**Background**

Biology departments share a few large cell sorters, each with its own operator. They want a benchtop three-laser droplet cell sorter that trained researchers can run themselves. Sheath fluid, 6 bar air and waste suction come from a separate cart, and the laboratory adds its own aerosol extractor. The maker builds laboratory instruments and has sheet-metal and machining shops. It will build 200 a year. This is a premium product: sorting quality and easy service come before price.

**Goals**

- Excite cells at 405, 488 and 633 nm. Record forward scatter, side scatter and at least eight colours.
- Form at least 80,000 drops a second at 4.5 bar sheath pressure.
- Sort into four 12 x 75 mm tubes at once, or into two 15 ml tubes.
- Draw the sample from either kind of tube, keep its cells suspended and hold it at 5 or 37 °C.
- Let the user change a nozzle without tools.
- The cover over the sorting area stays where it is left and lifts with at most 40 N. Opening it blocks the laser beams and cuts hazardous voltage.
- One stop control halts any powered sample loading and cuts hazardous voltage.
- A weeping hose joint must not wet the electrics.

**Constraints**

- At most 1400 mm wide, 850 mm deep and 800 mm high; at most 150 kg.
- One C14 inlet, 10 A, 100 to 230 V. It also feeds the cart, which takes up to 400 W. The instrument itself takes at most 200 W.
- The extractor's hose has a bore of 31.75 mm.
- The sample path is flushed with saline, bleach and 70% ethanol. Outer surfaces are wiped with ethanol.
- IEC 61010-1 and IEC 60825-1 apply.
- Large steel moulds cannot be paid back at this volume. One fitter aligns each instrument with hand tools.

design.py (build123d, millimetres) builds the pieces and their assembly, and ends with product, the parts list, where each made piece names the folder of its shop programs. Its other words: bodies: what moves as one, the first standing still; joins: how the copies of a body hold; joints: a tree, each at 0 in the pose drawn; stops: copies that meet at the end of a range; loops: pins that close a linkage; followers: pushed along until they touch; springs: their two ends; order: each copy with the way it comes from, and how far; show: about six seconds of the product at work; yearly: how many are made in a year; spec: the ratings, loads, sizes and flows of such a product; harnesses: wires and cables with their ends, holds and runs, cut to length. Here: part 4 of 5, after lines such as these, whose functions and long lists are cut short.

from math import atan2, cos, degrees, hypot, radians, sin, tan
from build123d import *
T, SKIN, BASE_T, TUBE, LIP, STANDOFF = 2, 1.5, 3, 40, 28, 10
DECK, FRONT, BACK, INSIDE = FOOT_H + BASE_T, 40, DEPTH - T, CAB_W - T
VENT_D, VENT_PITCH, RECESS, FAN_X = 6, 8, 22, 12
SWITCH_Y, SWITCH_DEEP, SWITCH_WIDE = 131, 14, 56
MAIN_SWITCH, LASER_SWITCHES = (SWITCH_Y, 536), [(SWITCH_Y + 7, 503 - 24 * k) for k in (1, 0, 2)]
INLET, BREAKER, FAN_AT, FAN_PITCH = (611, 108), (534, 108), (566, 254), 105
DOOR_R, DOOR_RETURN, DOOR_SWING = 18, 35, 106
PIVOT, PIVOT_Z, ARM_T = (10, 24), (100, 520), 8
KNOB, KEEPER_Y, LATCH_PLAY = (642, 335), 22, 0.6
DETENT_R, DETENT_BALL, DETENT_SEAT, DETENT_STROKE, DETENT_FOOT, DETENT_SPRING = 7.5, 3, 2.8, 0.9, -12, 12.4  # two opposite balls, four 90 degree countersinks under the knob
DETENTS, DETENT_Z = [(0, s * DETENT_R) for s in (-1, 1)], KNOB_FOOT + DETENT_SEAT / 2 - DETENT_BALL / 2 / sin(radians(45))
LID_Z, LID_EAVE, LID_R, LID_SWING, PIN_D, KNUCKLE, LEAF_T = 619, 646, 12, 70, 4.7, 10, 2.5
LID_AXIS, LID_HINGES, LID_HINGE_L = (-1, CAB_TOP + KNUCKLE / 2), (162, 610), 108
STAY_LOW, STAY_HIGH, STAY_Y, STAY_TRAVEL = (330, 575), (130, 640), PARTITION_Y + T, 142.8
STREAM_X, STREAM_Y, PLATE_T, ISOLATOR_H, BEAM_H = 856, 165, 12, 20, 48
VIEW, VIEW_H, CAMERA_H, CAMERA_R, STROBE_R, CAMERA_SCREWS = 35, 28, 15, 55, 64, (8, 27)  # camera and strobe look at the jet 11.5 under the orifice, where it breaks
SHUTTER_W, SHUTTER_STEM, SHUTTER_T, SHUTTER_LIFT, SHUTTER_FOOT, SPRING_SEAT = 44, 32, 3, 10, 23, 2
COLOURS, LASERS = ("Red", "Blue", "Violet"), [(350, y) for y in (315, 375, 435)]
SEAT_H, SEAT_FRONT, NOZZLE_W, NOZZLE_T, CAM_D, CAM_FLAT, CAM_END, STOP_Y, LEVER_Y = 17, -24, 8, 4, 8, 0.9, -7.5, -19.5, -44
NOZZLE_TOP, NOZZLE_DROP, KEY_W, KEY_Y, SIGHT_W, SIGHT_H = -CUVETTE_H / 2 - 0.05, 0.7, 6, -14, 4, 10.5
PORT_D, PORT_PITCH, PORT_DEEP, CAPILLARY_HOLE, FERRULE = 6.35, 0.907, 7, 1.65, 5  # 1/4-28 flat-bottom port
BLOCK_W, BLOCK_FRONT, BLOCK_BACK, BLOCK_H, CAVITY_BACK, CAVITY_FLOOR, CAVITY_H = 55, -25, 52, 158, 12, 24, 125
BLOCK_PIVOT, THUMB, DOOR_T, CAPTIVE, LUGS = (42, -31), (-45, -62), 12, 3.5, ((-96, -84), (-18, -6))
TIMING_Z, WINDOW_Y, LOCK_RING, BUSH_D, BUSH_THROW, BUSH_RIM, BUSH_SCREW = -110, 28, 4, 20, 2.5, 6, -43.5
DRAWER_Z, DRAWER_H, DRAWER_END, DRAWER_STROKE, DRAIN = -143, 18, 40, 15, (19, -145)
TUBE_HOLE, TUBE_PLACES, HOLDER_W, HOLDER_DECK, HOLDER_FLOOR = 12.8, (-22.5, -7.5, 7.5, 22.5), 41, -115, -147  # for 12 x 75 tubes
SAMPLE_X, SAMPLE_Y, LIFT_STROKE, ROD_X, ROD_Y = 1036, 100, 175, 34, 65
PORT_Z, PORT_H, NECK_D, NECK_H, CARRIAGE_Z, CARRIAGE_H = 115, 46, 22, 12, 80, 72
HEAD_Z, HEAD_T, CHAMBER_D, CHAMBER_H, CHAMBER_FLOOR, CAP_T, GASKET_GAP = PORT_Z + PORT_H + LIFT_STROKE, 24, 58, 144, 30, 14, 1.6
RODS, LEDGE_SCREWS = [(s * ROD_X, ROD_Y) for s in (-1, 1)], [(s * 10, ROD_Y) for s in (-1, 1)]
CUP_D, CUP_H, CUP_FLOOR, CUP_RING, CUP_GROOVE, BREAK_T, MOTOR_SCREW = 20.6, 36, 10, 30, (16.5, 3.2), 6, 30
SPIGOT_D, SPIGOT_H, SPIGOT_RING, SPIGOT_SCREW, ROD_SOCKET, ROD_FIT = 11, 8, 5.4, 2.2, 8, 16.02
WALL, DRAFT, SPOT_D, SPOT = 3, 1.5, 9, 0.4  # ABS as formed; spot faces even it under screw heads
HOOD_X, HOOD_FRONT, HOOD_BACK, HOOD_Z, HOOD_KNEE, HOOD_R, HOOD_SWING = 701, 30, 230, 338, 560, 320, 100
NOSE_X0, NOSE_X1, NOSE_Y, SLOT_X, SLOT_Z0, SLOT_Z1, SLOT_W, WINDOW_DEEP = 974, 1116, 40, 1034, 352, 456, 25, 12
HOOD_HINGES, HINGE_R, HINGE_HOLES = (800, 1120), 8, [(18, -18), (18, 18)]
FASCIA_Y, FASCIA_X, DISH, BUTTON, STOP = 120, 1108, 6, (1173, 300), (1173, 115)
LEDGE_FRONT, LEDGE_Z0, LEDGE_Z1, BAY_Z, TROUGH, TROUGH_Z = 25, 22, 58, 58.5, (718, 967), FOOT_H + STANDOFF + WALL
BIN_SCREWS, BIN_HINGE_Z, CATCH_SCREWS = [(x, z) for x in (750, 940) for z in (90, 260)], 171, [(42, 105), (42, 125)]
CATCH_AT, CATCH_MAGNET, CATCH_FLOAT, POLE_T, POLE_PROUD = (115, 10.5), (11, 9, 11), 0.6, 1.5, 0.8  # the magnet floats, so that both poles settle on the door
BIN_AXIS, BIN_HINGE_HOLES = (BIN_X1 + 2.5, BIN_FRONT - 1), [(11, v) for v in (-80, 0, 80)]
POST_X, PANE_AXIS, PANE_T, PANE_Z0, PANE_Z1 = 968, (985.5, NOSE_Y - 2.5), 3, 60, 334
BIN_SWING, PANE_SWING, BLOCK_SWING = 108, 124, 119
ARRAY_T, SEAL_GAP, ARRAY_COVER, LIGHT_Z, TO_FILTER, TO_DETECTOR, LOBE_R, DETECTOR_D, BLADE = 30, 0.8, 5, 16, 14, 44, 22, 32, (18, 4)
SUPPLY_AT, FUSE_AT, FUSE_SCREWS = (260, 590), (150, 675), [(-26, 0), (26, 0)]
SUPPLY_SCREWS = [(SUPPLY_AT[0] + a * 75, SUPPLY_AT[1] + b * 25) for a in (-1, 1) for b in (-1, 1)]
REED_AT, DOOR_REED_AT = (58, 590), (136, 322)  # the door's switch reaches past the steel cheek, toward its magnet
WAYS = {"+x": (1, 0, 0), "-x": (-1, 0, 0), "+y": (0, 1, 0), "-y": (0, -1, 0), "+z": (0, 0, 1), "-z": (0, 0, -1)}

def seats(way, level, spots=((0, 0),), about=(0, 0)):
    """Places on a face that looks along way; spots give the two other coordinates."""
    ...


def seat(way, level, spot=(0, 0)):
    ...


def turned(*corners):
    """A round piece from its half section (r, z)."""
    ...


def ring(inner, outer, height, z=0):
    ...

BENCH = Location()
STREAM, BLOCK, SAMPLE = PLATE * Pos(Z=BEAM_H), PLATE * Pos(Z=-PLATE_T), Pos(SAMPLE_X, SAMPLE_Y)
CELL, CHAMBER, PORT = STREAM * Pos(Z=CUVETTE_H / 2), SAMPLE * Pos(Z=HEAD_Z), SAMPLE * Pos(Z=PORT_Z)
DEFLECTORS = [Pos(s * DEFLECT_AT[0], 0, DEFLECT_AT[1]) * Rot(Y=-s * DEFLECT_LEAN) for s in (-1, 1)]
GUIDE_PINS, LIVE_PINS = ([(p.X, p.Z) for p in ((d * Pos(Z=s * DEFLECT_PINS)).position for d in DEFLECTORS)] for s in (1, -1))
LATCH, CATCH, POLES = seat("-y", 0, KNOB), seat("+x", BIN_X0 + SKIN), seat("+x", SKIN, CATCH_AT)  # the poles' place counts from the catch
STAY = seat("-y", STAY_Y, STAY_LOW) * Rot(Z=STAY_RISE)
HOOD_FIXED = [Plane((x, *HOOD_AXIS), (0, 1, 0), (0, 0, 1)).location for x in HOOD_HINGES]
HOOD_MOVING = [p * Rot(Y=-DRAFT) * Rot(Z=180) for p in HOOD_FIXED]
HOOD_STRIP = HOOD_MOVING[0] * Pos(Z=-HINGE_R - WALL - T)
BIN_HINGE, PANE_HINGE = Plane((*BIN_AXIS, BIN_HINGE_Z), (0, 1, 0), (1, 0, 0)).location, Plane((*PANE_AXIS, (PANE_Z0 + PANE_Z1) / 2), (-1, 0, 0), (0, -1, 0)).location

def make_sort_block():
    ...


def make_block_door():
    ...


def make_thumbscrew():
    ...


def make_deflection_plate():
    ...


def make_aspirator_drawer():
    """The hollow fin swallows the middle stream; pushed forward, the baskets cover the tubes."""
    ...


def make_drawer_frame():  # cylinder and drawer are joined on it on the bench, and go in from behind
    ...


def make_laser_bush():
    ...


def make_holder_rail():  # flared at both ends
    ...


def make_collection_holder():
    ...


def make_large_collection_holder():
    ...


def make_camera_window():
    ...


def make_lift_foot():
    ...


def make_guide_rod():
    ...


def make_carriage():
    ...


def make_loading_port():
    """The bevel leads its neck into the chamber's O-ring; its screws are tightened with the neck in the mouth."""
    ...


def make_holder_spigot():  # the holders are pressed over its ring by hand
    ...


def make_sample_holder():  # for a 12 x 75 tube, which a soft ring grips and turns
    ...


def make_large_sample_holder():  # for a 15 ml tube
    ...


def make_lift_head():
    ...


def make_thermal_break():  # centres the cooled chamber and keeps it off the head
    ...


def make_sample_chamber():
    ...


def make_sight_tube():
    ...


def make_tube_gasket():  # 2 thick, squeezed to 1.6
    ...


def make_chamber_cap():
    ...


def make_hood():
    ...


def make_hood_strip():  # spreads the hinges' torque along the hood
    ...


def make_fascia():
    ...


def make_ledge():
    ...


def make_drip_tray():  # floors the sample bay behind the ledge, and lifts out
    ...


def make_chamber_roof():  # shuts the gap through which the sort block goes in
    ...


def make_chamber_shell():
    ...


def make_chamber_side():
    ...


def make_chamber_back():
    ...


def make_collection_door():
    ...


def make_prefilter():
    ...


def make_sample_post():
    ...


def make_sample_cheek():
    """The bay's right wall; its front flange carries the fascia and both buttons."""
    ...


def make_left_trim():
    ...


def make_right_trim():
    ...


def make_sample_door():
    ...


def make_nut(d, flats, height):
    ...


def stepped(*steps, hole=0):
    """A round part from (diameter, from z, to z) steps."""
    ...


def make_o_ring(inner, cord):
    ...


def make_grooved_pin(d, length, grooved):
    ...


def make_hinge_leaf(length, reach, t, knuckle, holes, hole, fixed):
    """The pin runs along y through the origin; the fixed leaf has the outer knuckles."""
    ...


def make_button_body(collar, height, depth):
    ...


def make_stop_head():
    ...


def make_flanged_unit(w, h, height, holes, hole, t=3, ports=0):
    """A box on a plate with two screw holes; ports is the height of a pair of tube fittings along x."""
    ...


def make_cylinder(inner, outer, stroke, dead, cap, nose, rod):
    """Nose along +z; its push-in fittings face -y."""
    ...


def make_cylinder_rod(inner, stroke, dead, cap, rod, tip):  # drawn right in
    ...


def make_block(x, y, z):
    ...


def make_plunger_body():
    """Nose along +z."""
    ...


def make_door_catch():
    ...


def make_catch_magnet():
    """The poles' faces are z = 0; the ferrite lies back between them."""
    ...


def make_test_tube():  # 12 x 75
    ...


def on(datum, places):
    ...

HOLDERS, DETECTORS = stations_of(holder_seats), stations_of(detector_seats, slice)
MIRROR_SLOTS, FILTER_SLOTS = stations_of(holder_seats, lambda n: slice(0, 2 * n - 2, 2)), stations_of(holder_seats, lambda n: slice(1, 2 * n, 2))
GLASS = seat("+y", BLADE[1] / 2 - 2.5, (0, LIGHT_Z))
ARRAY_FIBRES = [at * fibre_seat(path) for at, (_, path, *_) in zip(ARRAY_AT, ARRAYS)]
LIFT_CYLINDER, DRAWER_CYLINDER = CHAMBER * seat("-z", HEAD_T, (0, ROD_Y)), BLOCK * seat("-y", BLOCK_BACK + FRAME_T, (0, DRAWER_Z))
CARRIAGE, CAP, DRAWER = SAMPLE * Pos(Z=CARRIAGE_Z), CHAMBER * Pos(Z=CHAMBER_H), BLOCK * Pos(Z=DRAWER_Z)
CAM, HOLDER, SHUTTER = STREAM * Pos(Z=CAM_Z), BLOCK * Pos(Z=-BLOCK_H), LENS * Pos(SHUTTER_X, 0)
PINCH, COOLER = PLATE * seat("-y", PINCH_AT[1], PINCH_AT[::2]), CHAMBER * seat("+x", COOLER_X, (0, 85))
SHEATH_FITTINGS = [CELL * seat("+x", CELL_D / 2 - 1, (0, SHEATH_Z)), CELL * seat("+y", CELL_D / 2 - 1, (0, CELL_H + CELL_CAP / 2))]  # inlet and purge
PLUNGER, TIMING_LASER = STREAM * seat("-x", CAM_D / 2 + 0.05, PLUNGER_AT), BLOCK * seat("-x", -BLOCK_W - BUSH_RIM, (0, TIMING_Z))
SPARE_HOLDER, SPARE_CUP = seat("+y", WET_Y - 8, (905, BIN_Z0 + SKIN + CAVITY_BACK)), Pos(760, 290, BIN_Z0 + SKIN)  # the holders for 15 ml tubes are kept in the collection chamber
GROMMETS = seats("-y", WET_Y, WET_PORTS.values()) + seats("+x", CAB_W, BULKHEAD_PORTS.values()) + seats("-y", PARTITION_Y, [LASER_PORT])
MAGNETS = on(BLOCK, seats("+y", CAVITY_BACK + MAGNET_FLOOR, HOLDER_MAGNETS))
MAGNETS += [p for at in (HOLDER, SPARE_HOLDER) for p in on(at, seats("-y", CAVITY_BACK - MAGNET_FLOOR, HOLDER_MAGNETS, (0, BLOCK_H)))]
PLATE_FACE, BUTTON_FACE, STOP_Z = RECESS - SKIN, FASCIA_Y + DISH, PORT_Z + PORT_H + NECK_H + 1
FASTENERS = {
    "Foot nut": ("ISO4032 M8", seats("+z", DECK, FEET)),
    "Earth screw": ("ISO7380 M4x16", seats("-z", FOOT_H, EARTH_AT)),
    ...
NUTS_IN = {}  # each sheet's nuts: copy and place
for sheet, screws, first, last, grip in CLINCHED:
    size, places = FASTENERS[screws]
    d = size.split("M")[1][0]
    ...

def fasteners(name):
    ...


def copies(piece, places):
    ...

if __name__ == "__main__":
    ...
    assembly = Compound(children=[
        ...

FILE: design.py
        CAM * Pos(0, LEVER_Y, -CAM_D / 2) * make_grooved_pin(4, 28, CAM_D),  # Nozzle lever-1
        CAM * seat("-x", 3, (STOP_Y, 0)) * make_grooved_pin(3, 12, 6),  # Stop pin-1
        PLUNGER * make_plunger_body(),  # Plunger-1
        PLUNGER * Pos(Z=CAM_FLAT + 0.05 - 1.75) * Sphere(1.75),  # Plunger ball-1
        BLOCK * make_sort_block(),  # Sort block-1
        BLOCK * make_block_door(),  # Block door-1
        *copies(make_grooved_pin(4, 24, 11.5), on(BLOCK, [seat("-z", LUGS[1][1], BLOCK_PIVOT), seat("+z", LUGS[0][0], BLOCK_PIVOT)])),  # Block door pin
        BLOCK * seat("-y", BLOCK_FRONT - DOOR_T, THUMB) * make_thumbscrew(),  # Thumbscrew-1
        BLOCK * seat("-y", BLOCK_FRONT, THUMB) * ring(4, 5, 8, -8),  # Thumbscrew insert-1
        *copies(make_deflection_plate(), on(BLOCK, DEFLECTORS)),  # Deflection plate
        *copies(stepped((3, -5, 0), (4, 0, 17)), on(BLOCK, seats("+y", CAVITY_BACK, GUIDE_PINS + LIVE_PINS))),  # Plate plug
        *copies(turned((2, -40), (4, -40), (4, 0), (5.5, 0), (5.5, 4), (2, 4), (2, 8), (0, 8), (0, -21), (2, -21)), on(BLOCK, seats("+y", BLOCK_BACK, LIVE_PINS))),  # Plate socket
        DRAWER * make_aspirator_drawer(),  # Aspirator drawer-1
        BLOCK * Pos(Y=BLOCK_BACK) * make_drawer_frame(),  # Drawer frame-1
        DRAWER_CYLINDER * make_cylinder(10, 15, DRAWER_STROKE, 48, 12, (12, 12), 4),  # Drawer cylinder-1
        DRAWER_CYLINDER * make_cylinder_rod(10, DRAWER_STROKE, 48, 12, 4, 28),  # Drawer rod-1
        DRAWER * seat("+y", DRAWER_END) * make_nut(4, 7, 2),  # Drawer rod nut-1
        BLOCK * seat("+y", WINDOW_Y, (0, TIMING_Z)) * make_camera_window(),  # Camera window-1
        BLOCK * seat("+y", WINDOW_Y + 2.6, (0, TIMING_Z)) * make_o_ring(16, 1.5),  # Window ring-1
        BLOCK * seat("-x", -BLOCK_W, (0, TIMING_Z + BUSH_THROW)) * make_laser_bush(),  # Laser bush-1
        TIMING_LASER * stepped((12, -22, 0), (14, 0, 25)),  # Timing laser-1
        *copies(make_holder_rail(), [HOLDER * Pos(0, (BLOCK_FRONT + CAVITY_BACK) / 2) * Rot(Z=a) for a in (0, 180)]),  # Holder rail
        HOLDER * make_collection_holder(),  # Collection holder-1
        SPARE_HOLDER * make_large_collection_holder(),  # Large collection holder-1
        *copies(stepped((6, 0, 3)), MAGNETS),  # Holder magnet
        *copies(make_grooved_pin(6, 20, 10), [p * seat("-z", 23) for p in MAGNETS]),  # Magnet pin
        *copies(make_test_tube(), [HOLDER * Pos(x, 0, HOLDER_FLOOR) for x in TUBE_PLACES]),  # Collection tube
        SAMPLE * Pos(Z=DECK) * make_lift_foot(),  # Lift foot-1
        *copies(make_guide_rod(), on(SAMPLE, seats("+z", LEDGE_Z1 - WALL - ROD_SOCKET, RODS))),  # Guide rod
        *copies(make_o_ring(16, 1.5), on(SAMPLE, seats("+z", LEDGE_Z1 - WALL / 2, RODS))),  # Rod ring
        CARRIAGE * make_carriage(),  # Carriage-1
        *copies(stepped((20.04, -18, 0), (24, 0, 2), hole=16.06), on(CARRIAGE, seats("+z", CARRIAGE_H, RODS) + seats("-z", 0, RODS))),  # Guide bush
        PORT * make_loading_port(),  # Loading port-1
        PORT * stepped((16, 0, PORT_H - 6)).cut(Pos(Z=PORT_H - 16) * stepped((4.1, 0, 10))),  # Agitator-1
        PORT * stepped((4, PORT_H - 16, PORT_H + NECK_H + 9)),  # Agitator shaft-1
        SAMPLE * Pos(Z=STOP_Z) * make_holder_spigot(),  # Holder spigot-1
        SAMPLE * Pos(Z=STOP_Z + SPIGOT_RING) * make_o_ring(8.5, 1.5),  # Spigot ring-1
        SAMPLE * Pos(Z=STOP_Z) * make_sample_holder(),  # Sample holder-1
        SPARE_CUP * make_large_sample_holder(),  # Large sample holder-1
        SAMPLE * Pos(Z=STOP_Z + CUP_RING) * make_o_ring(11.5, 2.5),  # Tube ring-1
        SAMPLE * Pos(Z=STOP_Z + CUP_FLOOR) * make_test_tube(),  # Sample tube-1
        CHAMBER * make_lift_head(),  # Lift head-1
        LIFT_CYLINDER * make_cylinder(25, 30, LIFT_STROKE, 88, 17, (22, 22), 10),  # Lift cylinder-1
        LIFT_CYLINDER * Pos(Z=LIFT_STROKE) * make_cylinder_rod(25, LIFT_STROKE, 88, 17, 10, 50),  # Lift rod-1
        CARRIAGE * Pos(0, ROD_Y, CARRIAGE_H) * make_nut(10, 16, 5),  # Lift rod nut-1
        CHAMBER * Pos(Z=HEAD_T - BREAK_T) * make_thermal_break(),  # Thermal break-1
        CHAMBER * make_sample_chamber(),  # Sample chamber-1
        CHAMBER * Pos(Z=5.3) * make_o_ring(21.3, 2),  # Chamber ring-1
        CHAMBER * Pos(Z=CHAMBER_FLOOR + GASKET_GAP) * make_sight_tube(),  # Sight tube-1
        *copies(make_tube_gasket(), [CHAMBER * Pos(Z=z) for z in (CHAMBER_FLOOR, CHAMBER_H - GASKET_GAP)]),  # Tube gasket

        CAP * make_chamber_cap(),  # Chamber cap-1
        CAP * Pos(Z=CAP_T - PORT_DEEP - 126) * ring(0.25, 1.59, 126 + FERRULE),  # Pickup line-1
        COOLER * make_flanged_unit(60, 60, 45, [(0, -35), (0, 35)], 3.4),  # Sample cooler-1
        BENCH * make_hood(),  # Hood-1
        HOOD_STRIP * make_hood_strip(),  # Hood strip-1
        *copies(make_hinge_leaf(60, 30, 7, 2 * HINGE_R, HINGE_HOLES, 6.4, True), HOOD_FIXED),  # Hood hinge
        *copies(make_hinge_leaf(60, 30, 7, 2 * HINGE_R, HINGE_HOLES, 6.4, False), HOOD_MOVING),  # Hood hinge leaf
        BENCH * make_fascia(),  # Fascia-1
        BENCH * make_ledge(),  # Ledge-1
        BENCH * make_drip_tray(),  # Drip tray-1
        BENCH * make_chamber_shell(),  # Chamber shell-1
        BENCH * make_chamber_side(),  # Chamber side-1
        BENCH * make_chamber_back(),  # Chamber back-1
        BENCH * make_chamber_roof(),  # Chamber roof-1
        BENCH * make_collection_door(),  # Collection door-1
        BENCH * make_prefilter(),  # Prefilter-1
        BIN_HINGE * make_hinge_leaf(200, 16, SKIN, 5, BIN_HINGE_HOLES, 3.4, True),  # Door hinge-1
        BIN_HINGE * Rot(Z=180) * make_hinge_leaf(200, 16, SKIN, 5, BIN_HINGE_HOLES, 3.4, False),  # Door hinge leaf-1
        CATCH * make_door_catch(),  # Door catch-1
        CATCH * POLES * make_catch_magnet(),  # Catch magnet-1
        BENCH * make_sample_post(),  # Sample post-1
        BENCH * make_sample_cheek(),  # Sample cheek-1
        BENCH * make_left_trim(),  # Left trim-1
        BENCH * make_right_trim(),  # Right trim-1
        BENCH * make_sample_door(),  # Sample door-1
        PANE_HINGE * make_hinge_leaf(PANE_Z1 - PANE_Z0, 13, SKIN, 5, [], 0, True),  # Sample hinge-1
        PANE_HINGE * Rot(Z=180) * make_hinge_leaf(PANE_Z1 - PANE_Z0, 13, SKIN, 5, [], 0, False),  # Sample hinge leaf-1
        *copies(make_block(10, 20, 5), [seat("-x", NOSE_X1 - PANE_T, (FASCIA_Y - 5, 200)), seat("+y", FASCIA_Y + WALL, (FASCIA_X + 6, 200)), seat("+y", HOOD_FRONT + WALL, (HOOD_X + 7, REED_AT[1])), seat("-x", NOSE_X1 - PANE_T, (FASCIA_Y - 5, DOOR_REED_AT[1]))]),  # Block magnet
        seat("-y", BUTTON_FACE, STOP) * make_button_body(29.5, 11, 47),  # Stop button-1
        seat("-y", BUTTON_FACE, STOP) * make_stop_head(),  # Stop button head-1
        seat("-y", BUTTON_FACE, BUTTON) * make_button_body(25, 4, 32),  # Light button-1
        seat("-y", BUTTON_FACE, BUTTON) * stepped((18, -4, 4.5)),  # Light button cap-1
        *fasteners("Foot nut"),  # Foot nut
        *fasteners("Earth screw"),  # Earth screw
        *fasteners("Earth nut"),  # Earth nut
        *fasteners("Earth lock nut"),  # Earth lock nut
        *fasteners("Bond screw"),  # Bond screw
        *fasteners("Supply screw"),  # Supply screw
        *fasteners("Board standoff"),  # Board standoff
        *fasteners("Board screw"),  # Board screw
        *fasteners("Ledge standoff"),  # Ledge standoff
        *fasteners("Ledge screw"),  # Ledge screw
        *fasteners("Panel screw"),  # Panel screw
        *fasteners("Switch plate screw"),  # Switch plate screw
        *fasteners("Grille screw"),  # Grille screw
        *fasteners("Fan screw"),  # Fan screw
        *fasteners("Fan nut"),  # Fan nut
        *fasteners("Fuse screw"),  # Fuse screw
        *fasteners("Laser screw"),  # Laser screw
        *fasteners("Array screw"),  # Array screw
        *fasteners("Socket screw"),  # Socket screw
        *fasteners("Lens screw"),  # Lens screw
        *fasteners("Motor screw"),  # Motor screw
        *fasteners("Set screw"),  # Set screw
        *fasteners("Focus screw"),  # Focus screw
        *fasteners("Bush screw"),  # Bush screw
        *fasteners("Isolator screw"),  # Isolator screw
        *fasteners("Optical plate screw"),  # Optical plate screw
        *fasteners("Mount screw"),  # Mount screw
        *fasteners("Cell screw"),  # Cell screw
        *fasteners("Camera screw"),  # Camera screw
        *fasteners("Strobe screw"),  # Strobe screw
        *fasteners("Shroud screw"),  # Shroud screw
        *fasteners("Bracket screw"),  # Bracket screw
        *fasteners("Shutter screw"),  # Shutter screw
        *fasteners("Pinch valve screw"),  # Pinch valve screw
        *fasteners("Seat screw"),  # Seat screw
        *fasteners("Electrode screw"),  # Electrode screw
        *fasteners("Cell cap screw"),  # Cell cap screw
        *fasteners("Block screw"),  # Block screw
        *fasteners("Frame screw"),  # Frame screw
        *fasteners("Rail screw"),  # Rail screw
        *fasteners("Rod foot screw"),  # Rod foot screw
        *fasteners("Rod head screw"),  # Rod head screw
        *fasteners("Port screw"),  # Port screw
        *fasteners("Chamber screw"),  # Chamber screw
        *fasteners("Chamber cap screw"),  # Chamber cap screw
        *fasteners("Cooler screw"),  # Cooler screw
        *fasteners("Manifold screw"),  # Manifold screw
        *fasteners("Valve screw"),  # Valve screw
        *fasteners("Unit screw"),  # Unit screw
        *fasteners("Chamber back screw"),  # Chamber back screw
        *fasteners("Bay screw"),  # Bay screw
        *fasteners("Trim screw"),  # Trim screw
        *fasteners("Door hinge screw"),  # Door hinge screw
        *fasteners("Catch screw"),  # Catch screw
        *fasteners("Roof screw"),  # Roof screw
        *fasteners("Hood hinge screw"),  # Hood hinge screw
        *fasteners("Hood hinge nut"),  # Hood hinge nut
        *fasteners("Latch screw"),  # Latch screw
        *fasteners("Stay nut"),  # Stay nut
        *fasteners("Guard screw"),  # Guard screw
        *fasteners("Cover screw"),  # Cover screw
        *fasteners("Rear screw"),  # Rear screw
        *fasteners("Clinch nut M3"),  # Clinch nut M3
        *fasteners("Clinch nut M4"),  # Clinch nut M4
        *fasteners("Clinch nut M5"),  # Clinch nut M5
    ])

PURPLE, PALE, BLACK, ANODISED = "#6b6890 paint", "#d3d3d1 paint", "#1b1b1d paint", "black anodised"
STEEL, ALU, ACETAL, S316 = "steel DC01", "aluminium 6061-T6", "acetal (POM)", "stainless steel 316"
MADE = [  # material, finish, pieces
    (STEEL, PURPLE, "Base, Side panel, Bulkhead, Bay wall, Gutter, Array panel, Shelf, Partition, Wet wall, Outrigger, Wall rib, Ledge rail, Service recess, Mains recess, Fan box, Switch recess, Recess end, Grille, Rear panel"),
    (STEEL, PURPLE, "Cabinet door, Door lug, Keeper, Lid roof, Lid rim, Lid end, Lid rib, Lid hinge leaf"),
    ("mild steel S235", PURPLE, "Post, Cross rail, Pivot arm, Downpipe"),
    (STEEL, PALE, "Switch plate, Service plate, Mains plate, Wet cover, Chamber shell, Chamber side, Chamber back, Chamber roof, Collection door, Sample post, Sample cheek, Left trim, Right trim"),
    (STEEL, "zinc steel", "Latch cam, Hood strip"),
    ("galvanised steel DX51D", "zinc steel", "Mains guard"),
    ("ABS", "#d3d3d1 plastic", "Hood, Fascia, Ledge, Drip tray"),
    ("ABS", "black plastic", "Filter holder, Detector cap"),
    ("aluminium 5052-H32", BLACK, "Beam shroud, Shroud strap"),
    ("aluminium 5052-H32", ANODISED, "Shutter plate"),
    (ALU, ANODISED, "Optical plate, Launch block, Prism mount, Lens mount, Scatter mount, Strobe post, Camera riser, Cell mount, Drawer frame, Octagon, Octagon cover, Trigon, Trigon cover, Carriage, Lift head, Sample chamber"),
    (ALU, "aluminium", "Lift foot, Manifold"),
    ("stainless steel 304", "stainless steel", "Shutter, Shutter spring, Valve bracket, Lid hinge pin"),
    ("stainless steel 303", "stainless steel", "Thumbscrew, Guide rod, Holder spigot"),
    (S316, "stainless steel", "Nozzle, Counter electrode, Deflection plate"),
    ("PEEK", "#c9b48c plastic", "Cell body, Cell cap, Nozzle roof, Nozzle seat, Nozzle cam, Chamber cap"),
    (ACETAL, "#3a3d48 plastic", "Sort block, Block door, Holder rail, Laser bush"),
    ("PVDF", "white plastic", "Aspirator drawer"),
    (ACETAL, "black plastic", "Loading port, Thermal break"),
    (ACETAL, "white plastic", "Collection holder, Large collection holder"),
    ("PC", "clear", "Sample door, Sample holder, Large sample holder"),
    ("quartz glass", "clear", "Cuvette plate, Cuvette spacer"),
    ("borosilicate glass 3.3", "clear", "Sight tube, Camera window"),
    ("silicone", "white rubber", "Tube gasket"),
    ("silicone", "black rubber", "Octagon gasket, Trigon gasket"),
    ("foam", "#2a2a2c foam", "Air filter, Prefilter"),
    ("FR4", "green plastic", "Control board, Detector board"),
]


def unit(name, material, finish, grams, *threads, **more):
    return {"bought": name, "material": material, "finish": finish, "grams": grams, "threads": list(threads), **more}


def thread(male, d, pitch, z0, z1, at=(0, 0)):
    return {"male": male, "d": d, "pitch": pitch, "from": [*at, z0], "to": [*at, z1]}


def pair(name, fixed, *moving):
    """The fixed and the moving parts of one unit."""
    return {part: unit(name, *rest) for part, *rest in (fixed, *moving)}


BOUGHT = {
    **{name: {"bought": size, "material": "stainless steel 304", "finish": "stainless steel"} for name, (size, _) in FASTENERS.items()},
    **{name: {"bought": size} for name, size in {
        "Pivot pin": "ISO2338 6x18", "Pivot washer": "NYLON M6", "Lid bumper": "FOOT 12x7", "Obscuration bar": "ISO2338 2.5x30", "Thumbscrew insert": "INSERT M4x8", "Holder magnet": "MAGNET 6x3",
        "Mount pin": "ISO2338 3x16", "Cell pin": "ISO2338 3x24", "Array pin": "ISO2338 4x20", "Lift rod nut": "ISO4035 M10x1.25", "Drawer rod nut": "ISO4035 M4"}.items()},
    **{name: unit(f"grooved pin {size}, grooved at one end", "stainless steel 303", "stainless steel", grams) for name, size, grams in (
        ("Nozzle lever", "4 x 28", 2.8), ("Stop pin", "3 x 12", 0.7), ("Block door pin", "4 x 24", 2.4), ("Magnet pin", "6 x 20", 4.5))},
    **{name: {"bought": f"ORING {size}", "material": "rubber FKM"} for name, size in {
        "Valve ring": "4x1.5", "Cuvette ring": "2.5x1", "Cell cap ring": "8x1.5", "Nozzle ring": "2.5x1", "Chamber ring": "21.3x2", "Window ring": "16x1.5", "Rod ring": "16x1.5", "Spigot ring": "8.5x1.5"}.items()},
    "Tube ring": {"bought": "ORING 11.5x2.5", "material": "silicone 40 Shore A"},
    **pair("ball plunger M6 x 14, slot, 7 to 14 N, with locking patch", ("Plunger", "stainless steel", "stainless steel", 1.8, thread(True, 6, 1, -14, 0)), ("Plunger ball", "stainless steel", "chrome", 0.2)),
    "Foot": unit("machine foot 50 x 25 with M8 stud, 60 kg", "steel and rubber", "black rubber", 75, thread(True, 8, 1.25, 0, 20)),
    "Grommet": unit("grommet for a 32 hole in 2 mm sheet", "rubber", "black rubber", 4),
    "Hose grommet": unit("grommet for a 50 hole in 2 mm sheet", "rubber", "black rubber", 7),
    "Tube plug": unit("square insert for box section 40 x 40 x 2", "polyethylene", "black plastic", 9),
    "Earth stud": unit("weld stud M4 x 12", "steel", "copper", 1.2, thread(True, 4, 0.7, 1, 12)),
    "Earth washer": unit("toothed lock washer DIN 6798 A4.3", "stainless steel", "stainless steel", 0.2),
    "Toothed washer": unit("toothed lock washer DIN 6798 A3.2", "stainless steel", "stainless steel", 0.1),
    "Isolator washer": unit("toothed lock washer DIN 6798 A6.4", "stainless steel", "stainless steel", 0.4),
    "Latch washer": unit("serrated contact washer 5.1 x 16", "stainless steel", "stainless steel", 1.6),
    "Lock ring": unit("lock nut M20 x 0.75", "aluminium", ANODISED, 2, thread(False, 20, 0.75, 0, LOCK_RING)),
    "Fuse block": unit("two-pole terminal block with fuse 5 x 20, T2.5 A", "PA6", "grey plastic", 25),
    "Fan guard": unit("wire finger guard for a 120 fan", "steel", "chrome", 35),
    "Tie mount": unit("self-adhesive cable tie mount 19 x 19", "PA6", "white plastic", 1),
    "Isolator": unit("anti-vibration mount 25 x 20, M6 in both plates", "steel and rubber", "black rubber", 25, thread(False, 6, 1, 0, 6), thread(False, 6, 1, ISOLATOR_H - 6, ISOLATOR_H)),
    **pair("quarter-turn knob latch, 22 mm, with end stops and two detent balls, each sprung 11 to 14 N", ("Latch housing", "zinc", "black plastic", 45, thread(True, 22, 1.5, -21, 0)), ("Latch knob", "zinc", "black plastic", 50, thread(False, 5, 0.8, -KEEPER_Y - 2.9, -KEEPER_Y + 7)),
           ("Latch ball", "hardened steel", "chrome", 0.11), ("Latch spring", "spring steel", "zinc steel", 0.2)),
    **pair("telescopic ratchet lid stay 210 to 353, 400 N", ("Stay sleeve", "steel", "zinc steel", 95), ("Stay bar", "steel", "zinc steel", 75)),
    "Stay bolt": unit("shoulder screw 6 x 4.2, M5", "steel", "stainless steel", 5, thread(True, 5, 0.8, -13.2, -4.2)),
    **pair("lit push-push mains switch, 2-pole, 250 V 10 A, snap-in", ("Main switch", "PA6", "black plastic", 18), ("Main switch cap", "PC", "#10b840 plastic", 3)),
    **pair("square push-push switch 18 mm, 24 V 3 A, snap-in", ("Laser switch", "PA6", "black plastic", 8), ("Laser switch cap", "PC", "white plastic", 1)),
    "Mains inlet": unit("flanged mains inlet 28 x 20 (C14), 250 V 10 A", "PA6", "black plastic", 12),
    "Breaker": unit("thermal circuit breaker (resettable fuse) 250 V 10 A, snap-in", "PA6", "black plastic", 20),
    "Cart outlet": unit("IEC appliance outlet C13, 10 A, snap-in", "PA6", "black plastic", 15),
    "Fluid coupler": unit("valved bulkhead coupler, 1/4 in, M22, push-in for 4 mm hose", "PP", "grey plastic", 22, thread(True, 22, 1.5, -12, 0)),
    "Air coupling": unit("valved bulkhead coupling, 1/8 in, M12, push-in for 6 mm hose", "acetal", "red plastic", 6, thread(True, 12, 1, -12, 0)),
    "Line coupling": unit("valved bulkhead coupling, 1/8 in, M12, push-in for 4 mm hose", "PP", "red plastic", 5, thread(True, 12, 1, -12, 0)),
    "Hose port": unit("bulkhead hose union 1.25 in, M32", "PP", "white plastic", 30, thread(True, 32, 1.5, -12, 0)),
    "Evacuation elbow": unit("bulkhead elbow for hose of 29 bore, M32", "PP", "white plastic", 45, thread(True, 32, 1.5, -12, 0)),
    "USB socket": unit("USB-C panel feed-through, M16", "PA6", "black plastic", 8, thread(True, 16, 1, -12, 0)),
    "Panel nut": unit("panel nut M22 x 1.5", "PA6", "grey plastic", 2, thread(False, 22, 1.5, 0, 5)),
    "Coupling nut": unit("panel nut M12 x 1", "stainless steel", "stainless steel", 3, thread(False, 12, 1, 0, 4)),
    "Socket nut": unit("panel nut M16 x 1", "PA6", "black plastic", 1, thread(False, 16, 1, 0, 4)),
    "Hose nut": unit("panel nut M32 x 1.5", "PP", "white plastic", 3, thread(False, 32, 1.5, 0, 6)),
    **pair("axial fan 120 x 120 x 25, 24 V 4 W, 135 m3/h", ("Fan", "PBT", "black plastic", 100), ("Fan rotor", "PBT", "dark grey plastic", 70)),
    "Power supply": unit("enclosed power supply 24 V 200 W, 8.8 A, 215 x 115 x 30", "aluminium", "aluminium", 660, *[thread(False, 4, 0.7, 0, 5, (x - SUPPLY_AT[0], y - SUPPLY_AT[1])) for x, y in SUPPLY_SCREWS]),
    "High-voltage unit": unit("potted high-voltage module 24 V 6 W, +-6 kV 0.1 mA set by 0 to 10 V, and +-200 V amplifier with differential +-5 V input", "aluminium", "aluminium", 300),
    **dict.fromkeys(("Sheath valve", "Purge valve"), unit("2/2 isolation solenoid valve 24 V 3 W, normally shut, PEEK and FKM, 7 bar, push-in ports 4 mm", "PEEK", "black plastic", 90)),
    "Pressure sensor": unit("flow-through differential pressure sensor +-200 mbar at 7 bar, with overload stops for 7 bar on one side alone, 24 V 0.3 W, 0 to 10 V, push-in ports 4 mm", "PEEK", "black plastic", 70),
    "Pinch valve": unit("solenoid pinch valve 24 V 3 W, normally shut, 7 bar, with tube, ports for 1/16 in lines and bubble sensor", "aluminium", "white plastic", 80),
    "Air valve": unit("5/2 solenoid valve 24 V 2 W for a sub-base, push-in ports 4 mm", "aluminium", "aluminium", 70),
    "Lift valve": unit("5/3 solenoid valve 24 V 2 W, closed centre, two coils, for a sub-base, push-in ports 4 mm", "aluminium", "aluminium", 95),
    "Sample regulator": unit("electronic pressure regulator 0 to 6 bar, 24 V 2 W, with sensor and two outlets, vents without current", "aluminium", "aluminium", 90),
    "Sheath regulator": unit("electronic pressure regulator 0 to 6 bar, 24 V 2 W, with sensor, vents without current", "aluminium", "aluminium", 90),
    **dict.fromkeys(("Hood switch", "Door switch"), unit("reed safety switch 24 V 1 A, shuts within 15 mm of its magnet, self-adhesive", "ABS", "black plastic", 10)),
    "Blue laser": unit("fibre-coupled laser 488 nm 20 mW, 24 V 12 W", "aluminium", "aluminium", 450),
    "Red laser": unit("fibre-coupled laser 633 nm 18 mW, 24 V 8 W", "aluminium", "aluminium", 450),
    "Violet laser": unit("fibre-coupled laser 405 nm 50 mW, 24 V 10 W", "aluminium", "aluminium", 450),
    "Collimator": unit("fibre collimator with tilt screws in its flange, M11 x 0.5", "stainless steel", "stainless steel", 9, thread(True, 11, 0.5, -10, 0)),
    "Prism": unit("quartz prism 36 degrees, 14 x 42", "glass", "clear", 9),
    "Focusing lens": unit("mounted achromat 40 mm, f 100, back focus 91, in a cell of 44", "glass", "clear", 60),
    "Objective": unit("gel-coupled objective NA 1.2, barrel 20 with M20 x 0.75, three fibre ports on a centring stage", "stainless steel", "stainless steel", 90, thread(True, 20, 0.75, 0, 10)),
    "Scatter detector": unit("photodiode module with lens and 488 nm filter, 12 V 0.2 W, M20 x 1", "aluminium", BLACK, 30, thread(True, 20, 1, -7, 0)),
    "Lamp": unit("LED 5 mm, 20 mA, with leads", "epoxy", "clear", 0.3),
    "Stream camera": unit("USB camera 30 x 30 with lens barrel M20 x 0.75 and solenoid filter changer, 5 V 1.5 W", "aluminium", BLACK, 70, {**thread(True, 20, 0.75, 0, 0), "to": [25, 0, 0]}),
    "Drop camera": unit("USB camera 30 x 30 with macro lens, 5 V 1.5 W", "aluminium", BLACK, 70, *[thread(False, 4, 0.7, -CAMERA_H, 7 - CAMERA_H, (-x, 0)) for x in CAMERA_SCREWS]),
    "Long-pass mirror": unit("dichroic long-pass mirror 12.5 x 2", "glass", "clear", 0.6),
    "Band filter": unit("band-pass filter 12.5 x 2", "glass", "clear", 0.6),
    "Photomultiplier": unit("side-on photomultiplier 28 mm in a shield sleeve and socket of 31.8 with its own supply, 12 V 0.4 W", "PBT", "black plastic", 95),
    "Injection tube": unit("capillary 1/16 in x 0.5", S316, "stainless steel", 0.5),
    "Pickup line": unit("capillary 1/16 in x 0.25", "PEEK", "#c9b48c plastic", 0.3),
    "Piezo ring": unit("piezo ring 20 x 12.4 x 3, 100 kHz, with leads", "ceramic", "grey plastic", 4),
    "Jewel": unit("sapphire orifice 1.2 x 0.5, 70 um, with entry cone", "sapphire", "clear", 0.002),
    "Port fitting": unit("flat-bottom adapter 1/4-28 with two ferrules for 1/16 in lines", S316, "stainless steel", 4, thread(True, PORT_D, PORT_PITCH, -4.2, 1)),
    "Sheath fitting": unit("flat-bottom push-in fitting 1/4-28 for 4 mm hose", S316, "stainless steel", 5, thread(True, PORT_D, PORT_PITCH, -4.2, 1)),
    "Hose fitting": unit("push-in fitting M5 for 4 mm hose, with seal", S316, "stainless steel", 4, thread(True, 5, 0.8, -4, 0)),
    "Air inlet": unit("push-in fitting M10 x 1 for 6 mm hose, with seal", "brass", "nickel", 10, thread(True, 10, 1, -7, 0)),
    "Plate plug": unit("4 mm spring plug with M3 stud", "brass", "gold", 2, thread(True, 3, 0.5, -5, 0)),
    "Plate socket": unit("4 mm high-voltage socket 10 kV in a PTFE sleeve M8 x 0.75, with solder tail", "PTFE", "white plastic", 6, thread(True, 8, 0.75, CAVITY_FLOOR - BLOCK_BACK, 0)),
    "Timing laser": unit("diode laser module M12 x 0.5, 650 nm 3 mW, 5 V", "brass", "brass", 20, thread(True, 12, 0.5, -22, 0)),
    **pair("round air cylinder 10 x 15 with push-in fittings", ("Drawer cylinder", "aluminium", "aluminium", 30, thread(True, 12, 1.25, 0, 12)), ("Drawer rod", "stainless steel", "chrome", 12, thread(True, 4, 0.7, 16, 28))),
    **pair("round air cylinder 25 x 175 with push-in throttles, 247 N pull at 6 bar", ("Lift cylinder", "aluminium", "aluminium", 250, thread(True, 22, 1.5, 0, 22)), ("Lift rod", "stainless steel", "chrome", 180, thread(True, 10, 1.25, 28, 50))),
    "Guide bush": unit("flanged sintered bronze bush 16 x 20 x 20, flange 24", "sintered bronze", "bronze", 18),
    **pair("gear motor 16 mm, 24 V 1 W, 300 rpm", ("Agitator", "steel", "zinc steel", 35), ("Agitator shaft", "stainless steel", "stainless steel", 3)),
    "Sample cooler": unit("thermoelectric unit 24 V 24 W, heats and cools, with heat sink, fan and thermostat", "aluminium", BLACK, 230),
    "Sample tube": unit("tube 12 x 75", "PS", "clear", 2.5, prop=True),
    "Collection tube": unit("tube 12 x 75", "PP", "clear", 2.5, prop=True),
    **pair("torque hinge 60 x 60, 3 N m, stop at 100 degrees, for M6", ("Hood hinge", "zinc", PALE, 125), ("Hood hinge leaf", "zinc", PALE, 95)),
    **pair("continuous hinge 200 x 32", ("Door hinge", "stainless steel", "stainless steel", 55), ("Door hinge leaf", "stainless steel", "stainless steel", 45)),
    **pair("continuous plastic hinge 274 x 26 for bonding", ("Sample hinge", "PC", "#d3d3d1 plastic", 10), ("Sample hinge leaf", "PC", "white plastic", 8)),
    **pair("magnetic catch 15 N on painted steel, M3 inserts", ("Door catch", "PA6", "white plastic", 27, *[thread(False, 3, 0.5, 0, 8, at) for at in CATCH_SCREWS]), ("Catch magnet", "ferrite magnet between mild steel poles", "zinc steel", 6)),
    "Block magnet": unit("block magnet 20 x 10 x 5", "neodymium", "nickel", 7.5),
    **pair("mushroom stop switch 22 mm, latching, twist to release, 24 V 3 A break contact", ("Stop button", "PA6", "black plastic", 40, thread(True, 22, 1.5, -14, 0)), ("Stop button head", "PA6", "#c0281e plastic", 14)),
    **pair("push button 22 mm, momentary, 24 V 1 A", ("Light button", "PA6", "black plastic", 20, thread(True, 22, 1.5, -14, 0)), ("Light button cap", "PA6", "#d3d3d1 plastic", 3)),
}
PIECES = {name: {"folder": name.lower().replace(" ", "_"), "material": material, "finish": finish} for material, finish, names in MADE for name in names.split(", ")} | BOUGHT
PIECES["Lid hinge pin"]["set"] = True


def some(text):
    """Copies from a list such as "Base, Foot 1-6, Grommet 8"."""
    names = []
    for item in text.split(", "):
        name, _, span = item.rpartition(" ") if item[-1].isdigit() else (item, "", f"1-{len(FASTENERS[item][1])}" if item in FASTENERS else "1")
        names += [f"{name}-{k}" for k in range(int(span.split("-")[0]), int(span.split("-")[-1]) + 1)]
    return names


def join(how, parts, bases):
    parts, bases = some(parts), some(bases)
    return [[part, bases[k % len(bases)], how] for k, part in enumerate(parts)]


def put(parts, *moves, **more):
    """moves lead from the place outward, each a way and a length."""
    path = [[c * length for c in WAYS[way]] for way, length in zip(moves[::2], moves[1::2])]
    how = {"path": path} if len(path) > 1 else {"from": WAYS[moves[0]], "travel": moves[1]} if path else {}
    return [{"put": [parts] if parts[0] == "@" else some(parts), **how, **more}]


def along(parts, places, travel, sense=1):
    """Copies that go in along their own axes."""
    ways = {}
    for name, place in zip(some(parts), places):
        ways.setdefault(tuple(round(sense * c, 4) + 0.0 for c in place.z_axis.direction), []).append(name)
    return [{"put": names, "from": way, "travel": travel} for way, names in ways.items()]


def fit(*names):
    return [step for name in names for step in along(name, FASTENERS[name][1], int((FASTENERS[name][0] + "x10").split("x")[1]) + 8)]


def group(name, steps, *moves):
    return [{"group": name, "steps": steps}] + put("@" + name, *moves)


def nutted(sheet, *moves):
    """A sheet gets its clinch nuts on the bench."""
    return group(sheet.lower(), put(sheet) + [{"put": [nut], "from": list(place.z_axis.direction), "travel": 4} for nut, place in NUTS_IN[sheet].items()], *moves)


def point(place, *offset):
    return [round(c, 3) for c in (place * Pos(*offset or (0, 0, 0))).position]


def joint(name, kind, at, way, span, on="frame", **more):
    return {"name": name, "type": kind, "on": on, "moves": name, "at": at, "axis": WAYS[way] if isinstance(way, str) else way, **({"range": span} if span else {}), **more}


BODIES = {
    "frame": "Base",
    "door": "Cabinet door, Door lug 1-2, Latch housing, Latch spring 1-2, Panel nut 3",
    "latch": "Latch knob, Latch cam, Latch washer, Latch screw",
    **{f"detent {k}": f"Latch ball {k}" for k in (1, 2)},
    "lid": "Lid roof, Lid rim, Lid end, Lid rib, Lid hinge leaf 3-4, Lid bumper 1-2, Stay bolt 2, Stay nut 2",
    "stay": "Stay sleeve",
    "stay bar": "Stay bar",
    "hood": "Hood, Hood strip, Hood hinge leaf 1-2, Hood hinge screw 5-8, Hood hinge nut 5-8, Block magnet 3",
    "shutter": "Shutter",
    "nozzle lever": "Nozzle cam, Nozzle lever, Stop pin",
    "plunger": "Plunger ball",
    "nozzle": "Nozzle, Nozzle ring, Jewel",
    "block door": "Block door",
    "thumbscrew": "Thumbscrew",
    "left plate": "Deflection plate 1, Plate plug 1, Plate plug 3",
    "right plate": "Deflection plate 2, Plate plug 2, Plate plug 4",
    "drawer": "Aspirator drawer, Drawer rod, Drawer rod nut, Hose fitting 2",
    "holder": "Collection holder, Holder magnet 3-4, Magnet pin 3-4, Collection tube 1-4",
    "collection door": "Collection door, Prefilter, Door hinge leaf, Door hinge screw 4-6, Clinch nut M3 16-18",
    "catch": "Catch magnet",
    "sample door": "Sample door, Sample hinge leaf, Block magnet 1, Block magnet 4",
    "lift": "Carriage, Guide bush 1-4, Loading port, Port screw, Agitator, Motor screw, Valve ring 5, Lift rod, Lift rod nut, Tie mount 14",
    "agitator": "Agitator shaft, Holder spigot, Spigot ring, Set screw",
    "sample holder": "Sample holder, Tube ring",
    "tube": "Sample tube",
    "filter": "Filter holder 2, Band filter",
    "stop": "Stop button head",
    "light": "Light button cap",
    "power": "Main switch cap",
    **{f"{name.lower()} switch": f"Laser switch cap {k}" for k, name in enumerate(COLOURS, 1)},
    "fan": "Fan rotor",
}
JOINS = [
    *join("weld", "Side panel, Bulkhead, Post, Cross rail 1, Bay wall, Array panel, Wet wall", "Base"),  # MIG, stitched
    *join("weld", "Post, Shelf, Partition, Array panel, Wet wall", "Bulkhead"),
    *join("weld", "Shelf, Partition, Cross rail 2", "Bay wall"),
    *join("weld", "Cross rail 1-2, Keeper, Lid hinge leaf 1-2", "Post, Post, Post, Side panel, Side panel"),
    *join("weld", "Bay wall, Service recess, Mains recess, Fan box, Switch recess, Recess end 1-2, Pivot arm 1-2", "Side panel"),
    *join("weld", "Outrigger, Wall rib, Wall rib, Ledge rail", "Wet wall, Wet wall, Outrigger, Base"),
    *join("weld", "Gutter, Downpipe, Downpipe", "Bulkhead, Gutter, Base"),
    *join("weld", "Door lug 1-2, Pivot pin 1-2", "Cabinet door, Cabinet door, Pivot arm 1-2"),
    *join("weld", "Lid roof, Lid end, Lid rib, Lid hinge leaf 3-4", "Lid rim"),  # TIG, ground flush
    *join("weld", "Lid end, Lid rib", "Lid roof"),
    *join("weld", "Chamber side, Chamber back, Shroud strap", "Chamber shell, Chamber shell, Beam shroud 1"),
    *join("weld", "Earth stud 1-4", "Switch plate, Service plate, Mains plate, Wet wall"),
    *join("weld", "Cuvette spacer 1-2, Cuvette spacer 1-2", "Cuvette plate 1, Cuvette plate 1, Cuvette plate 2, Cuvette plate 2"),  # polished, contacted and fused
    *join("press", "Board standoff 1-12, Ledge standoff", "Base"),
    *join("press", "Board standoff 13-16", "Bulkhead"),
    *[[nut, f"{sheet}-1", "press"] for sheet, nuts in NUTS_IN.items() for nut in nuts],
    *join("press", "Tube plug", "Post"),
    *join("stake", "Lid hinge pin 1-2", "Lid hinge leaf 1-2"),
    *join("glue", "Obscuration bar", "Scatter mount"),  # retaining compound
    *join("crimp", "Injection tube, Pickup line", "Port fitting 1-2"),  # by their ferrules
    *join("press", "Mount pin 1-2, Cell pin 1-2", "Optical plate, Optical plate, Cell mount, Cell mount"),
    *join("press", "Array pin 1-6", "Octagon, Octagon, Trigon 1, Trigon 1, Trigon 2, Trigon 2"),
    *join("press", "Nozzle lever, Stop pin", "Nozzle cam"),
    *join("press", "Block door pin 1-2, Thumbscrew insert, Magnet pin 1-2", "Sort block"),  # the insert is set hot
    *join("press", "Magnet pin 3-4", "Collection holder"),
    *join("press", "Magnet pin 5-6", "Large collection holder"),
    *join("press", "Guide bush 1-4", "Carriage"),
    # The gaskets grip holders and caps, which a hand draws out; they are not pressed for good
    *join("press", "Filter holder 1, Filter holder 3-16, Detector cap 1-8", "Octagon gasket"),
    *join("press", "Filter holder 17-22, Detector cap 9-11", "Trigon gasket 1"),
    *join("press", "Filter holder 23-28, Detector cap 12-14", "Trigon gasket 2"),
    *[[glass, f"Filter holder-{k}", "glue"] for glass, k in zip(some("Long-pass mirror 1-7, Band filter 1-10"), (1, 3, 5, 7, 9, 17, 23, 2, 4, 6, 8, 10, 12, 18, 20, 24, 26))],
    *join("glue", "Prism 1-2, Cuvette plate 1-2, Jewel, Piezo ring, Lamp 1-2", "Prism mount, Prism mount, Cell mount, Cell mount, Nozzle, Cell cap, Strobe post, Sample chamber"),
    *join("glue", "Block magnet 1-4, Hood switch, Door switch, Prefilter, Lid bumper 1-2", "Sample door, Fascia, Hood, Sample door, Bulkhead, Sample cheek, Collection door, Lid end, Lid end"),
    *join("glue", "Sample hinge, Sample hinge leaf", "Sample post, Sample door"),
    *join("glue", "Tie mount 1-9", "Base, Side panel, Side panel, Bay wall, Shelf, Side panel, Shelf, Base, Base"),
    *join("glue", "Tie mount 10-16", "Wet wall, Wet wall, Wet wall, Wet wall, Carriage, Wet wall, Wet wall"),
    *join("snap", "Main switch, Laser switch 1-3", "Switch plate"),
    *join("snap", "Mains inlet, Breaker, Cart outlet", "Mains plate, Mains plate, Service plate"),
    *join("snap", "Grommet 1-7", "Wet wall"),
    *join("snap", "Grommet 8-11, Hose grommet", "Bulkhead, Bulkhead, Bulkhead, Partition, Bulkhead"),
    *join("rests", "Collection tube 1-4", "Collection holder"),
    *join("rests", "Drip tray, Large collection holder, Large sample holder", "Base, Chamber shell, Chamber shell"),
]
JOINTS = [
    joint("door", "hinge", [*PIVOT, PIVOT_Z[0]], "-z", [0, DOOR_SWING], after={"latch": 90}, lifts_off=True),
    joint("latch", "hinge", [KNOB[0], 0, KNOB[1]], "-y", [0, 90], "door", holds_by=["Latch ball-1", "Latch knob-1"]),
    *[joint(f"detent {k}", "slide", point(LATCH, *at, DETENT_Z), "+y", [0, DETENT_STROKE], "door") for k, at in enumerate(DETENTS, 1)],
    joint("lid", "hinge", [LID_AXIS[0], LID_HINGES[0], LID_AXIS[1]], "-y", [0, LID_SWING], holds_by=["Stay sleeve-1", "Stay bar-1"]),
    joint("stay", "hinge", point(STAY), "+y", None),  # the lid swings it by 11 degrees only
    joint("stay bar", "slide", point(STAY), list(STAY.x_axis.direction), [0, STAY_TRAVEL], "stay"),
    joint("hood", "hinge", point(HOOD_FIXED[0]), "-x", [0, HOOD_SWING], holds_by=["Hood hinge-1", "Hood hinge leaf-1"]),
    joint("shutter", "slide", point(SHUTTER, 0, 0, BEAM_H), "+z", [0, SHUTTER_LIFT]),
    joint("nozzle lever", "hinge", point(CAM), "-y", [0, 90], after={"hood": HOOD_SWING}, holds_by=["Plunger ball-1", "Nozzle cam-1"]),
    joint("plunger", "slide", point(PLUNGER), "+x", [0, CAM_FLAT]),
    joint("nozzle", "slide", point(STREAM, 0, 0, NOZZLE_TOP - 2), "-y", [0, 55], after={"hood": HOOD_SWING, "nozzle lever": 90}, loose=True),  # it first drops off the cuvette
    joint("block door", "hinge", point(BLOCK, *BLOCK_PIVOT, LUGS[0][1]), "+z", [0, BLOCK_SWING], after={"hood": HOOD_SWING, "thumbscrew": 3780}),
    joint("thumbscrew", "screw", point(BLOCK, THUMB[0], BLOCK_FRONT, THUMB[1]), "-y", [0, 3780], pitch=0.7, after={"hood": HOOD_SWING}, comes_out=True),
    *[joint(name, "slide", point(BLOCK * at), "-y", [0, 60], after={"hood": HOOD_SWING, "thumbscrew": 3780, "block door": BLOCK_SWING}, comes_out=True) for name, at in zip(("left plate", "right plate"), DEFLECTORS)],
    joint("drawer", "slide", point(DRAWER_CYLINDER), "-y", [0, DRAWER_STROKE], holds_by=["Drawer cylinder-1", "Drawer rod-1"]),  # air holds drawer and lift, not a brake
    joint("holder", "slide", point(HOLDER, 0, 0, -2), "-y", [0, 60], after={"collection door": BIN_SWING}, loose=True),
    joint("collection door", "hinge", point(BIN_HINGE), "+z", [0, BIN_SWING], holds_by=["Catch magnet-1", "Collection door-1"]),
    joint("catch", "slide", point(CATCH * POLES, 0, 0, 5), "-y", [0, CATCH_FLOAT]),
    joint("sample door", "hinge", point(PANE_HINGE), "-z", [0, PANE_SWING], holds_by=["Block magnet-1", "Block magnet-2"]),
    joint("lift", "slide", point(CARRIAGE, 0, ROD_Y, CARRIAGE_H), "+z", [0, LIFT_STROKE], holds_by=["Lift cylinder-1", "Lift rod-1"]),

    joint("agitator", "hinge", point(PORT, 0, 0, PORT_H), "+z", None, "lift"),
    joint("sample holder", "slide", point(SAMPLE, 0, 0, STOP_Z + SPIGOT_RING), "+z", [0, SPIGOT_RING - 1], "agitator", after={"sample door": PANE_SWING}, comes_out=True, holds_by=["Spigot ring-1", "Sample holder-1"]),
    joint("tube", "slide", point(SAMPLE, 0, 0, STOP_Z + 20), "+z", [0, 30], "sample holder", after={"sample door": PANE_SWING}, comes_out=True, holds_by=["Tube ring-1", "Sample tube-1"]),
    joint("filter", "slide", point(HOLDERS[1], 0, 0, ARRAY_T), "-y", [0, 40], after={"latch": 90, "door": DOOR_SWING}, loose=True),
    joint("stop", "slide", [STOP[0], BUTTON_FACE, STOP[1]], "+y", [0, 5], holds_by=["Stop button-1", "Stop button head-1"]),
    joint("light", "slide", [BUTTON[0], BUTTON_FACE, BUTTON[1]], "+y", [0, 2], holds_by=["Light button-1", "Light button cap-1"]),
    joint("power", "slide", [SWITCH_DEEP, *MAIN_SWITCH], "+x", [0, 3], holds_by=["Main switch-1", "Main switch cap-1"]),
    *[joint(f"{name.lower()} switch", "slide", [SWITCH_DEEP, *at], "+x", [0, 3], holds_by=some(f"Laser switch {k}, Laser switch cap {k}")) for k, (name, at) in enumerate(zip(COLOURS, LASER_SWITCHES), 1)],
    joint("fan", "hinge", [FAN_X + T, *FAN_AT], "+x", None),
]
STOPS = [
    ("door", 0, "Cabinet door, Bulkhead"), ("door", DOOR_SWING, "Cabinet door, Pivot arm"), ("lid", 0, "Lid bumper, Bulkhead"), ("lid", LID_SWING, "Stay bar, Stay sleeve"), ("stay bar", STAY_TRAVEL, "Stay bar, Stay sleeve"),
    ("hood", 0, "Hood, Sample post"), ("block door", BLOCK_SWING, "Block door, Right trim"), ("collection door", BIN_SWING, "Collection door, Sample hinge"), ("sample door", PANE_SWING, "Sample door, Collection door"),
    ("shutter", SHUTTER_LIFT, "Shutter, Lens mount"), ("nozzle lever", 0, "Stop pin, Nozzle seat"), ("nozzle lever", 90, "Stop pin, Nozzle seat"), ("block door", 0, "Block door, Sort block"),
    ("drawer", 0, "Drawer rod, Drawer cylinder"), ("drawer", DRAWER_STROKE, "Drawer rod, Drawer cylinder"), ("collection door", 0, "Collection door, Catch magnet"), ("sample door", 0, "Sample door, Fascia"),
    ("lift", 0, "Lift rod, Lift cylinder"), ("lift", LIFT_STROKE, "Loading port, Sample chamber"), ("catch", 0, "Catch magnet, Door catch"), ("catch", CATCH_FLOAT, "Catch magnet, Door catch"),
]
ORDER = [
    # Welded chassis; its clinch nuts are masked when it is coated
    *nutted("Base"), *put("Board standoff 1-12, Ledge standoff", "-z", 20), *put("Ledge rail", "+z", 40),
    *group("side", [
        *nutted("Side panel"), *nutted("Service recess", "+x", 120), *nutted("Mains recess", "+x", 120), *put("Fan box", "+x", 120), *nutted("Switch recess", "-x", 30), *put("Recess end 1-2", "+x", 120),
        *put("Pivot arm 1-2", "-y", 30), *put("Pivot pin 1-2", "+z", 20), *put("Lid hinge leaf 1-2", "+z", 30)], "-x", 30, "-y", 700),
    *put("Bay wall", "+z", 600), *put("Downpipe", "+z", 200), *put("Gutter", "+x", 700), *put("Cross rail 1", "-y", 60), *nutted("Array panel", "+z", 600), *nutted("Shelf", "+z", 300), *put("Partition", "+z", 300),
    *group("middle", nutted("Bulkhead") + put("Board standoff 13-16", "-x", 20), "+x", 35, "+z", 40, "+x", 500), *put("Post", "-y", 60), *put("Cross rail 2", "-y", 60), *put("Keeper", "-y", 30),
    *nutted("Wet wall", "+x", 540), *put("Outrigger", "-y", 240), *put("Wall rib", "+x", 30, "-y", 240), *put("Earth stud 4", "-y", 20), *put("Pivot washer 1-2", "+z", 20),
    *put("Foot 1-6", "-z", 30), *put("Foot nut 1, Foot nut 3", "+z", 50, "+y", 560), *put("Foot nut 2, Foot nut 4-6", "+z", 50, "+y", 100), *fit("Earth screw"), *put("Earth washer 1-3", "+z", 20), *put("Earth nut", "+z", 20), *put("Earth lock nut 1-3", "+z", 20),
    *put("Earth lock nut 7", "-y", 20), *put("Tube plug", "+z", 20), *along("Grommet 1-11", GROMMETS, 12), *put("Hose grommet", "+x", 12),
    *put("Tie mount 1, Tie mount 5, Tie mount 7-9", "+z", 50, "+y", 300), *put("Tie mount 2-3, Tie mount 6", "+x", 50, "+y", 520), *put("Tie mount 4", "+x", 20, "+y", 270), *put("Tie mount 10", "+y", 30), *put("Tie mount 11-12, Tie mount 15-16", "-y", 30),
    # Side fittings, electrics and valves
    *[step for k, name in enumerate(("Switch plate", "Service plate", "Mains plate"), 1) for step in group(name.lower(), put(name) + put(f"Earth stud {k}", "+x", 10) + put(f"Earth lock nut {k + 3}", "+x", 20), "-x", 40)],
    *fit("Fan screw"), *put("Fan, Fan rotor", "+x", 40, "+y", 220), *put("Fan guard", "+x", 20, "+y", 220), *fit("Fan nut"), *put("Air filter", "-x", 40), *put("Toothed washer 1-4", "-x", 20), *fit("Switch plate screw", "Panel screw"), *put("Grille", "-x", 20), *fit("Grille screw"),
    *put("Main switch, Main switch cap, Laser switch 1-3, Laser switch cap 1-3", "-x", 60), *put("Mains inlet, Breaker, Cart outlet, Fluid coupler 1-2, Air coupling 1-3, Line coupling 1-2, Hose port", "-x", 70),
    *put("Panel nut 1-2, Coupling nut 1-3", "+x", 45, "+z", 420), *put("Coupling nut 4-5, Hose nut 1", "+x", 45),
    *put("USB socket 1-3", "+y", 40), *put("Socket nut 1-3", "-y", 30), *put("Detector board 1-3", "+z", 60, "+y", 470), *put("Control board", "+x", 60), *put("Board screw 1-12", "+z", 60, "+y", 470), *put("Board screw 13-16", "+x", 20),
    *put("Power supply", "+z", 60, "+y", 200), *put("Fuse block", "+z", 60, "+y", 60), *fit("Supply screw", "Fuse screw"), *put("Blue laser, Red laser, Violet laser", "+z", 230), *fit("Laser screw"),
    *put("High-voltage unit, Manifold", "+y", 70), *put("Sheath valve, Purge valve, Pressure sensor", "-y", 70), *fit("Unit screw", "Manifold screw"),
    *put("Valve ring 1-4", "+y", 20), *put("Air valve, Lift valve, Sample regulator, Sheath regulator", "+y", 40), *fit("Valve screw"),
    *put("Air inlet", "-x", 20), *put("Hood switch", "+x", 20),
    # Detector arrays
    *[step for k, glass in enumerate(some("Long-pass mirror 1-7, Band filter 1-10")) for step in [{"group": f"holder {k}", "steps": [{"put": [next(j[1] for j in JOINS if j[0] == glass)]}, {"put": [glass], "from": list(((MIRROR_SLOTS + FILTER_SLOTS)[k] * GLASS).z_axis.direction), "travel": 10}]}]],
    *[step for k, (body, tubes, first, last) in enumerate((("Octagon", "1-6", 0, 8), ("Trigon 1", "7-8", 8, 11), ("Trigon 2", "9-10", 11, 14))) for step in group(f"array {k}", [
        *put(body), *put(f"Array pin {2 * k + 1}-{2 * k + 2}", "-y", 30), *put(f"Photomultiplier {tubes}", "+y", 90), *along(f"Socket screw {first + 1}-{last}", FASTENERS["Socket screw"][1][first:], 12), *along(f"Collimator {k + 4}", ARRAY_FIBRES[k:], 12)], "-y", 190)],
    *put("Octagon gasket, Trigon gasket 1-2", "-y", 100), *put("Octagon cover, Trigon cover 1-2", "-y", 100), *fit("Array screw"), *put("Detector cap 1-14", "-y", 90), *[step for k in range(17) for step in put(f"@holder {k}", "-y", 110)],
    *put("Filter holder 11, Filter holder 13-16, Filter holder 19, Filter holder 21-22, Filter holder 25, Filter holder 27-28", "-y", 110),
    # Flow cell and optical plate
    {"group": "nozzle", "steps": put("Nozzle") + put("Jewel", "+z", 10) + put("Nozzle ring", "+z", 10)},
    {"group": "cell", "steps": [
        *put("Cell mount"), *put("Cell pin 1-2", "+z", 30), *group("cuvette", put("Cuvette plate 1") + put("Cuvette spacer 1", "-y", 10) + put("Cuvette spacer 2", "-y", 10) + put("Cuvette plate 2", "-y", 10), "+z", 30),
        *put("Objective", "+y", 40), *put("Lock ring 1", "+y", 40), *fit("Focus screw"), *put("Cuvette ring", "+z", 20), *put("Cell body", "+z", 30), *put("Nozzle roof", "-z", 50),
        *group("seat", put("Nozzle seat") + put("Nozzle cam", "-y", 30) + put("Stop pin", "-x", 30) + put("Nozzle lever", "+z", 30) + put("Plunger, Plunger ball", "+x", 20) + put("@nozzle", "+z", 30), "-z", 50),
        *group("electrode", put("Counter electrode") + fit("Electrode screw"), "-z", 40), *fit("Seat screw"),
        *put("Cell cap ring", "+z", 20), *group("cap", put("Cell cap") + put("Piezo ring", "+z", 20), "+z", 40), *fit("Cell cap screw"), *along("Sheath fitting 1-2", SHEATH_FITTINGS, 20),
        *group("injection", put("Port fitting 1") + put("Injection tube", "-z", 10), "+z", 60)]},
    {"group": "lens", "steps": put("Lens mount") + put("Focusing lens", "-x", 30) + fit("Lens screw") + put("Shutter", "+x", 20) + put("Shutter spring", "-z", 30) + put("Shutter plate", "+x", 20) + fit("Shutter screw")},
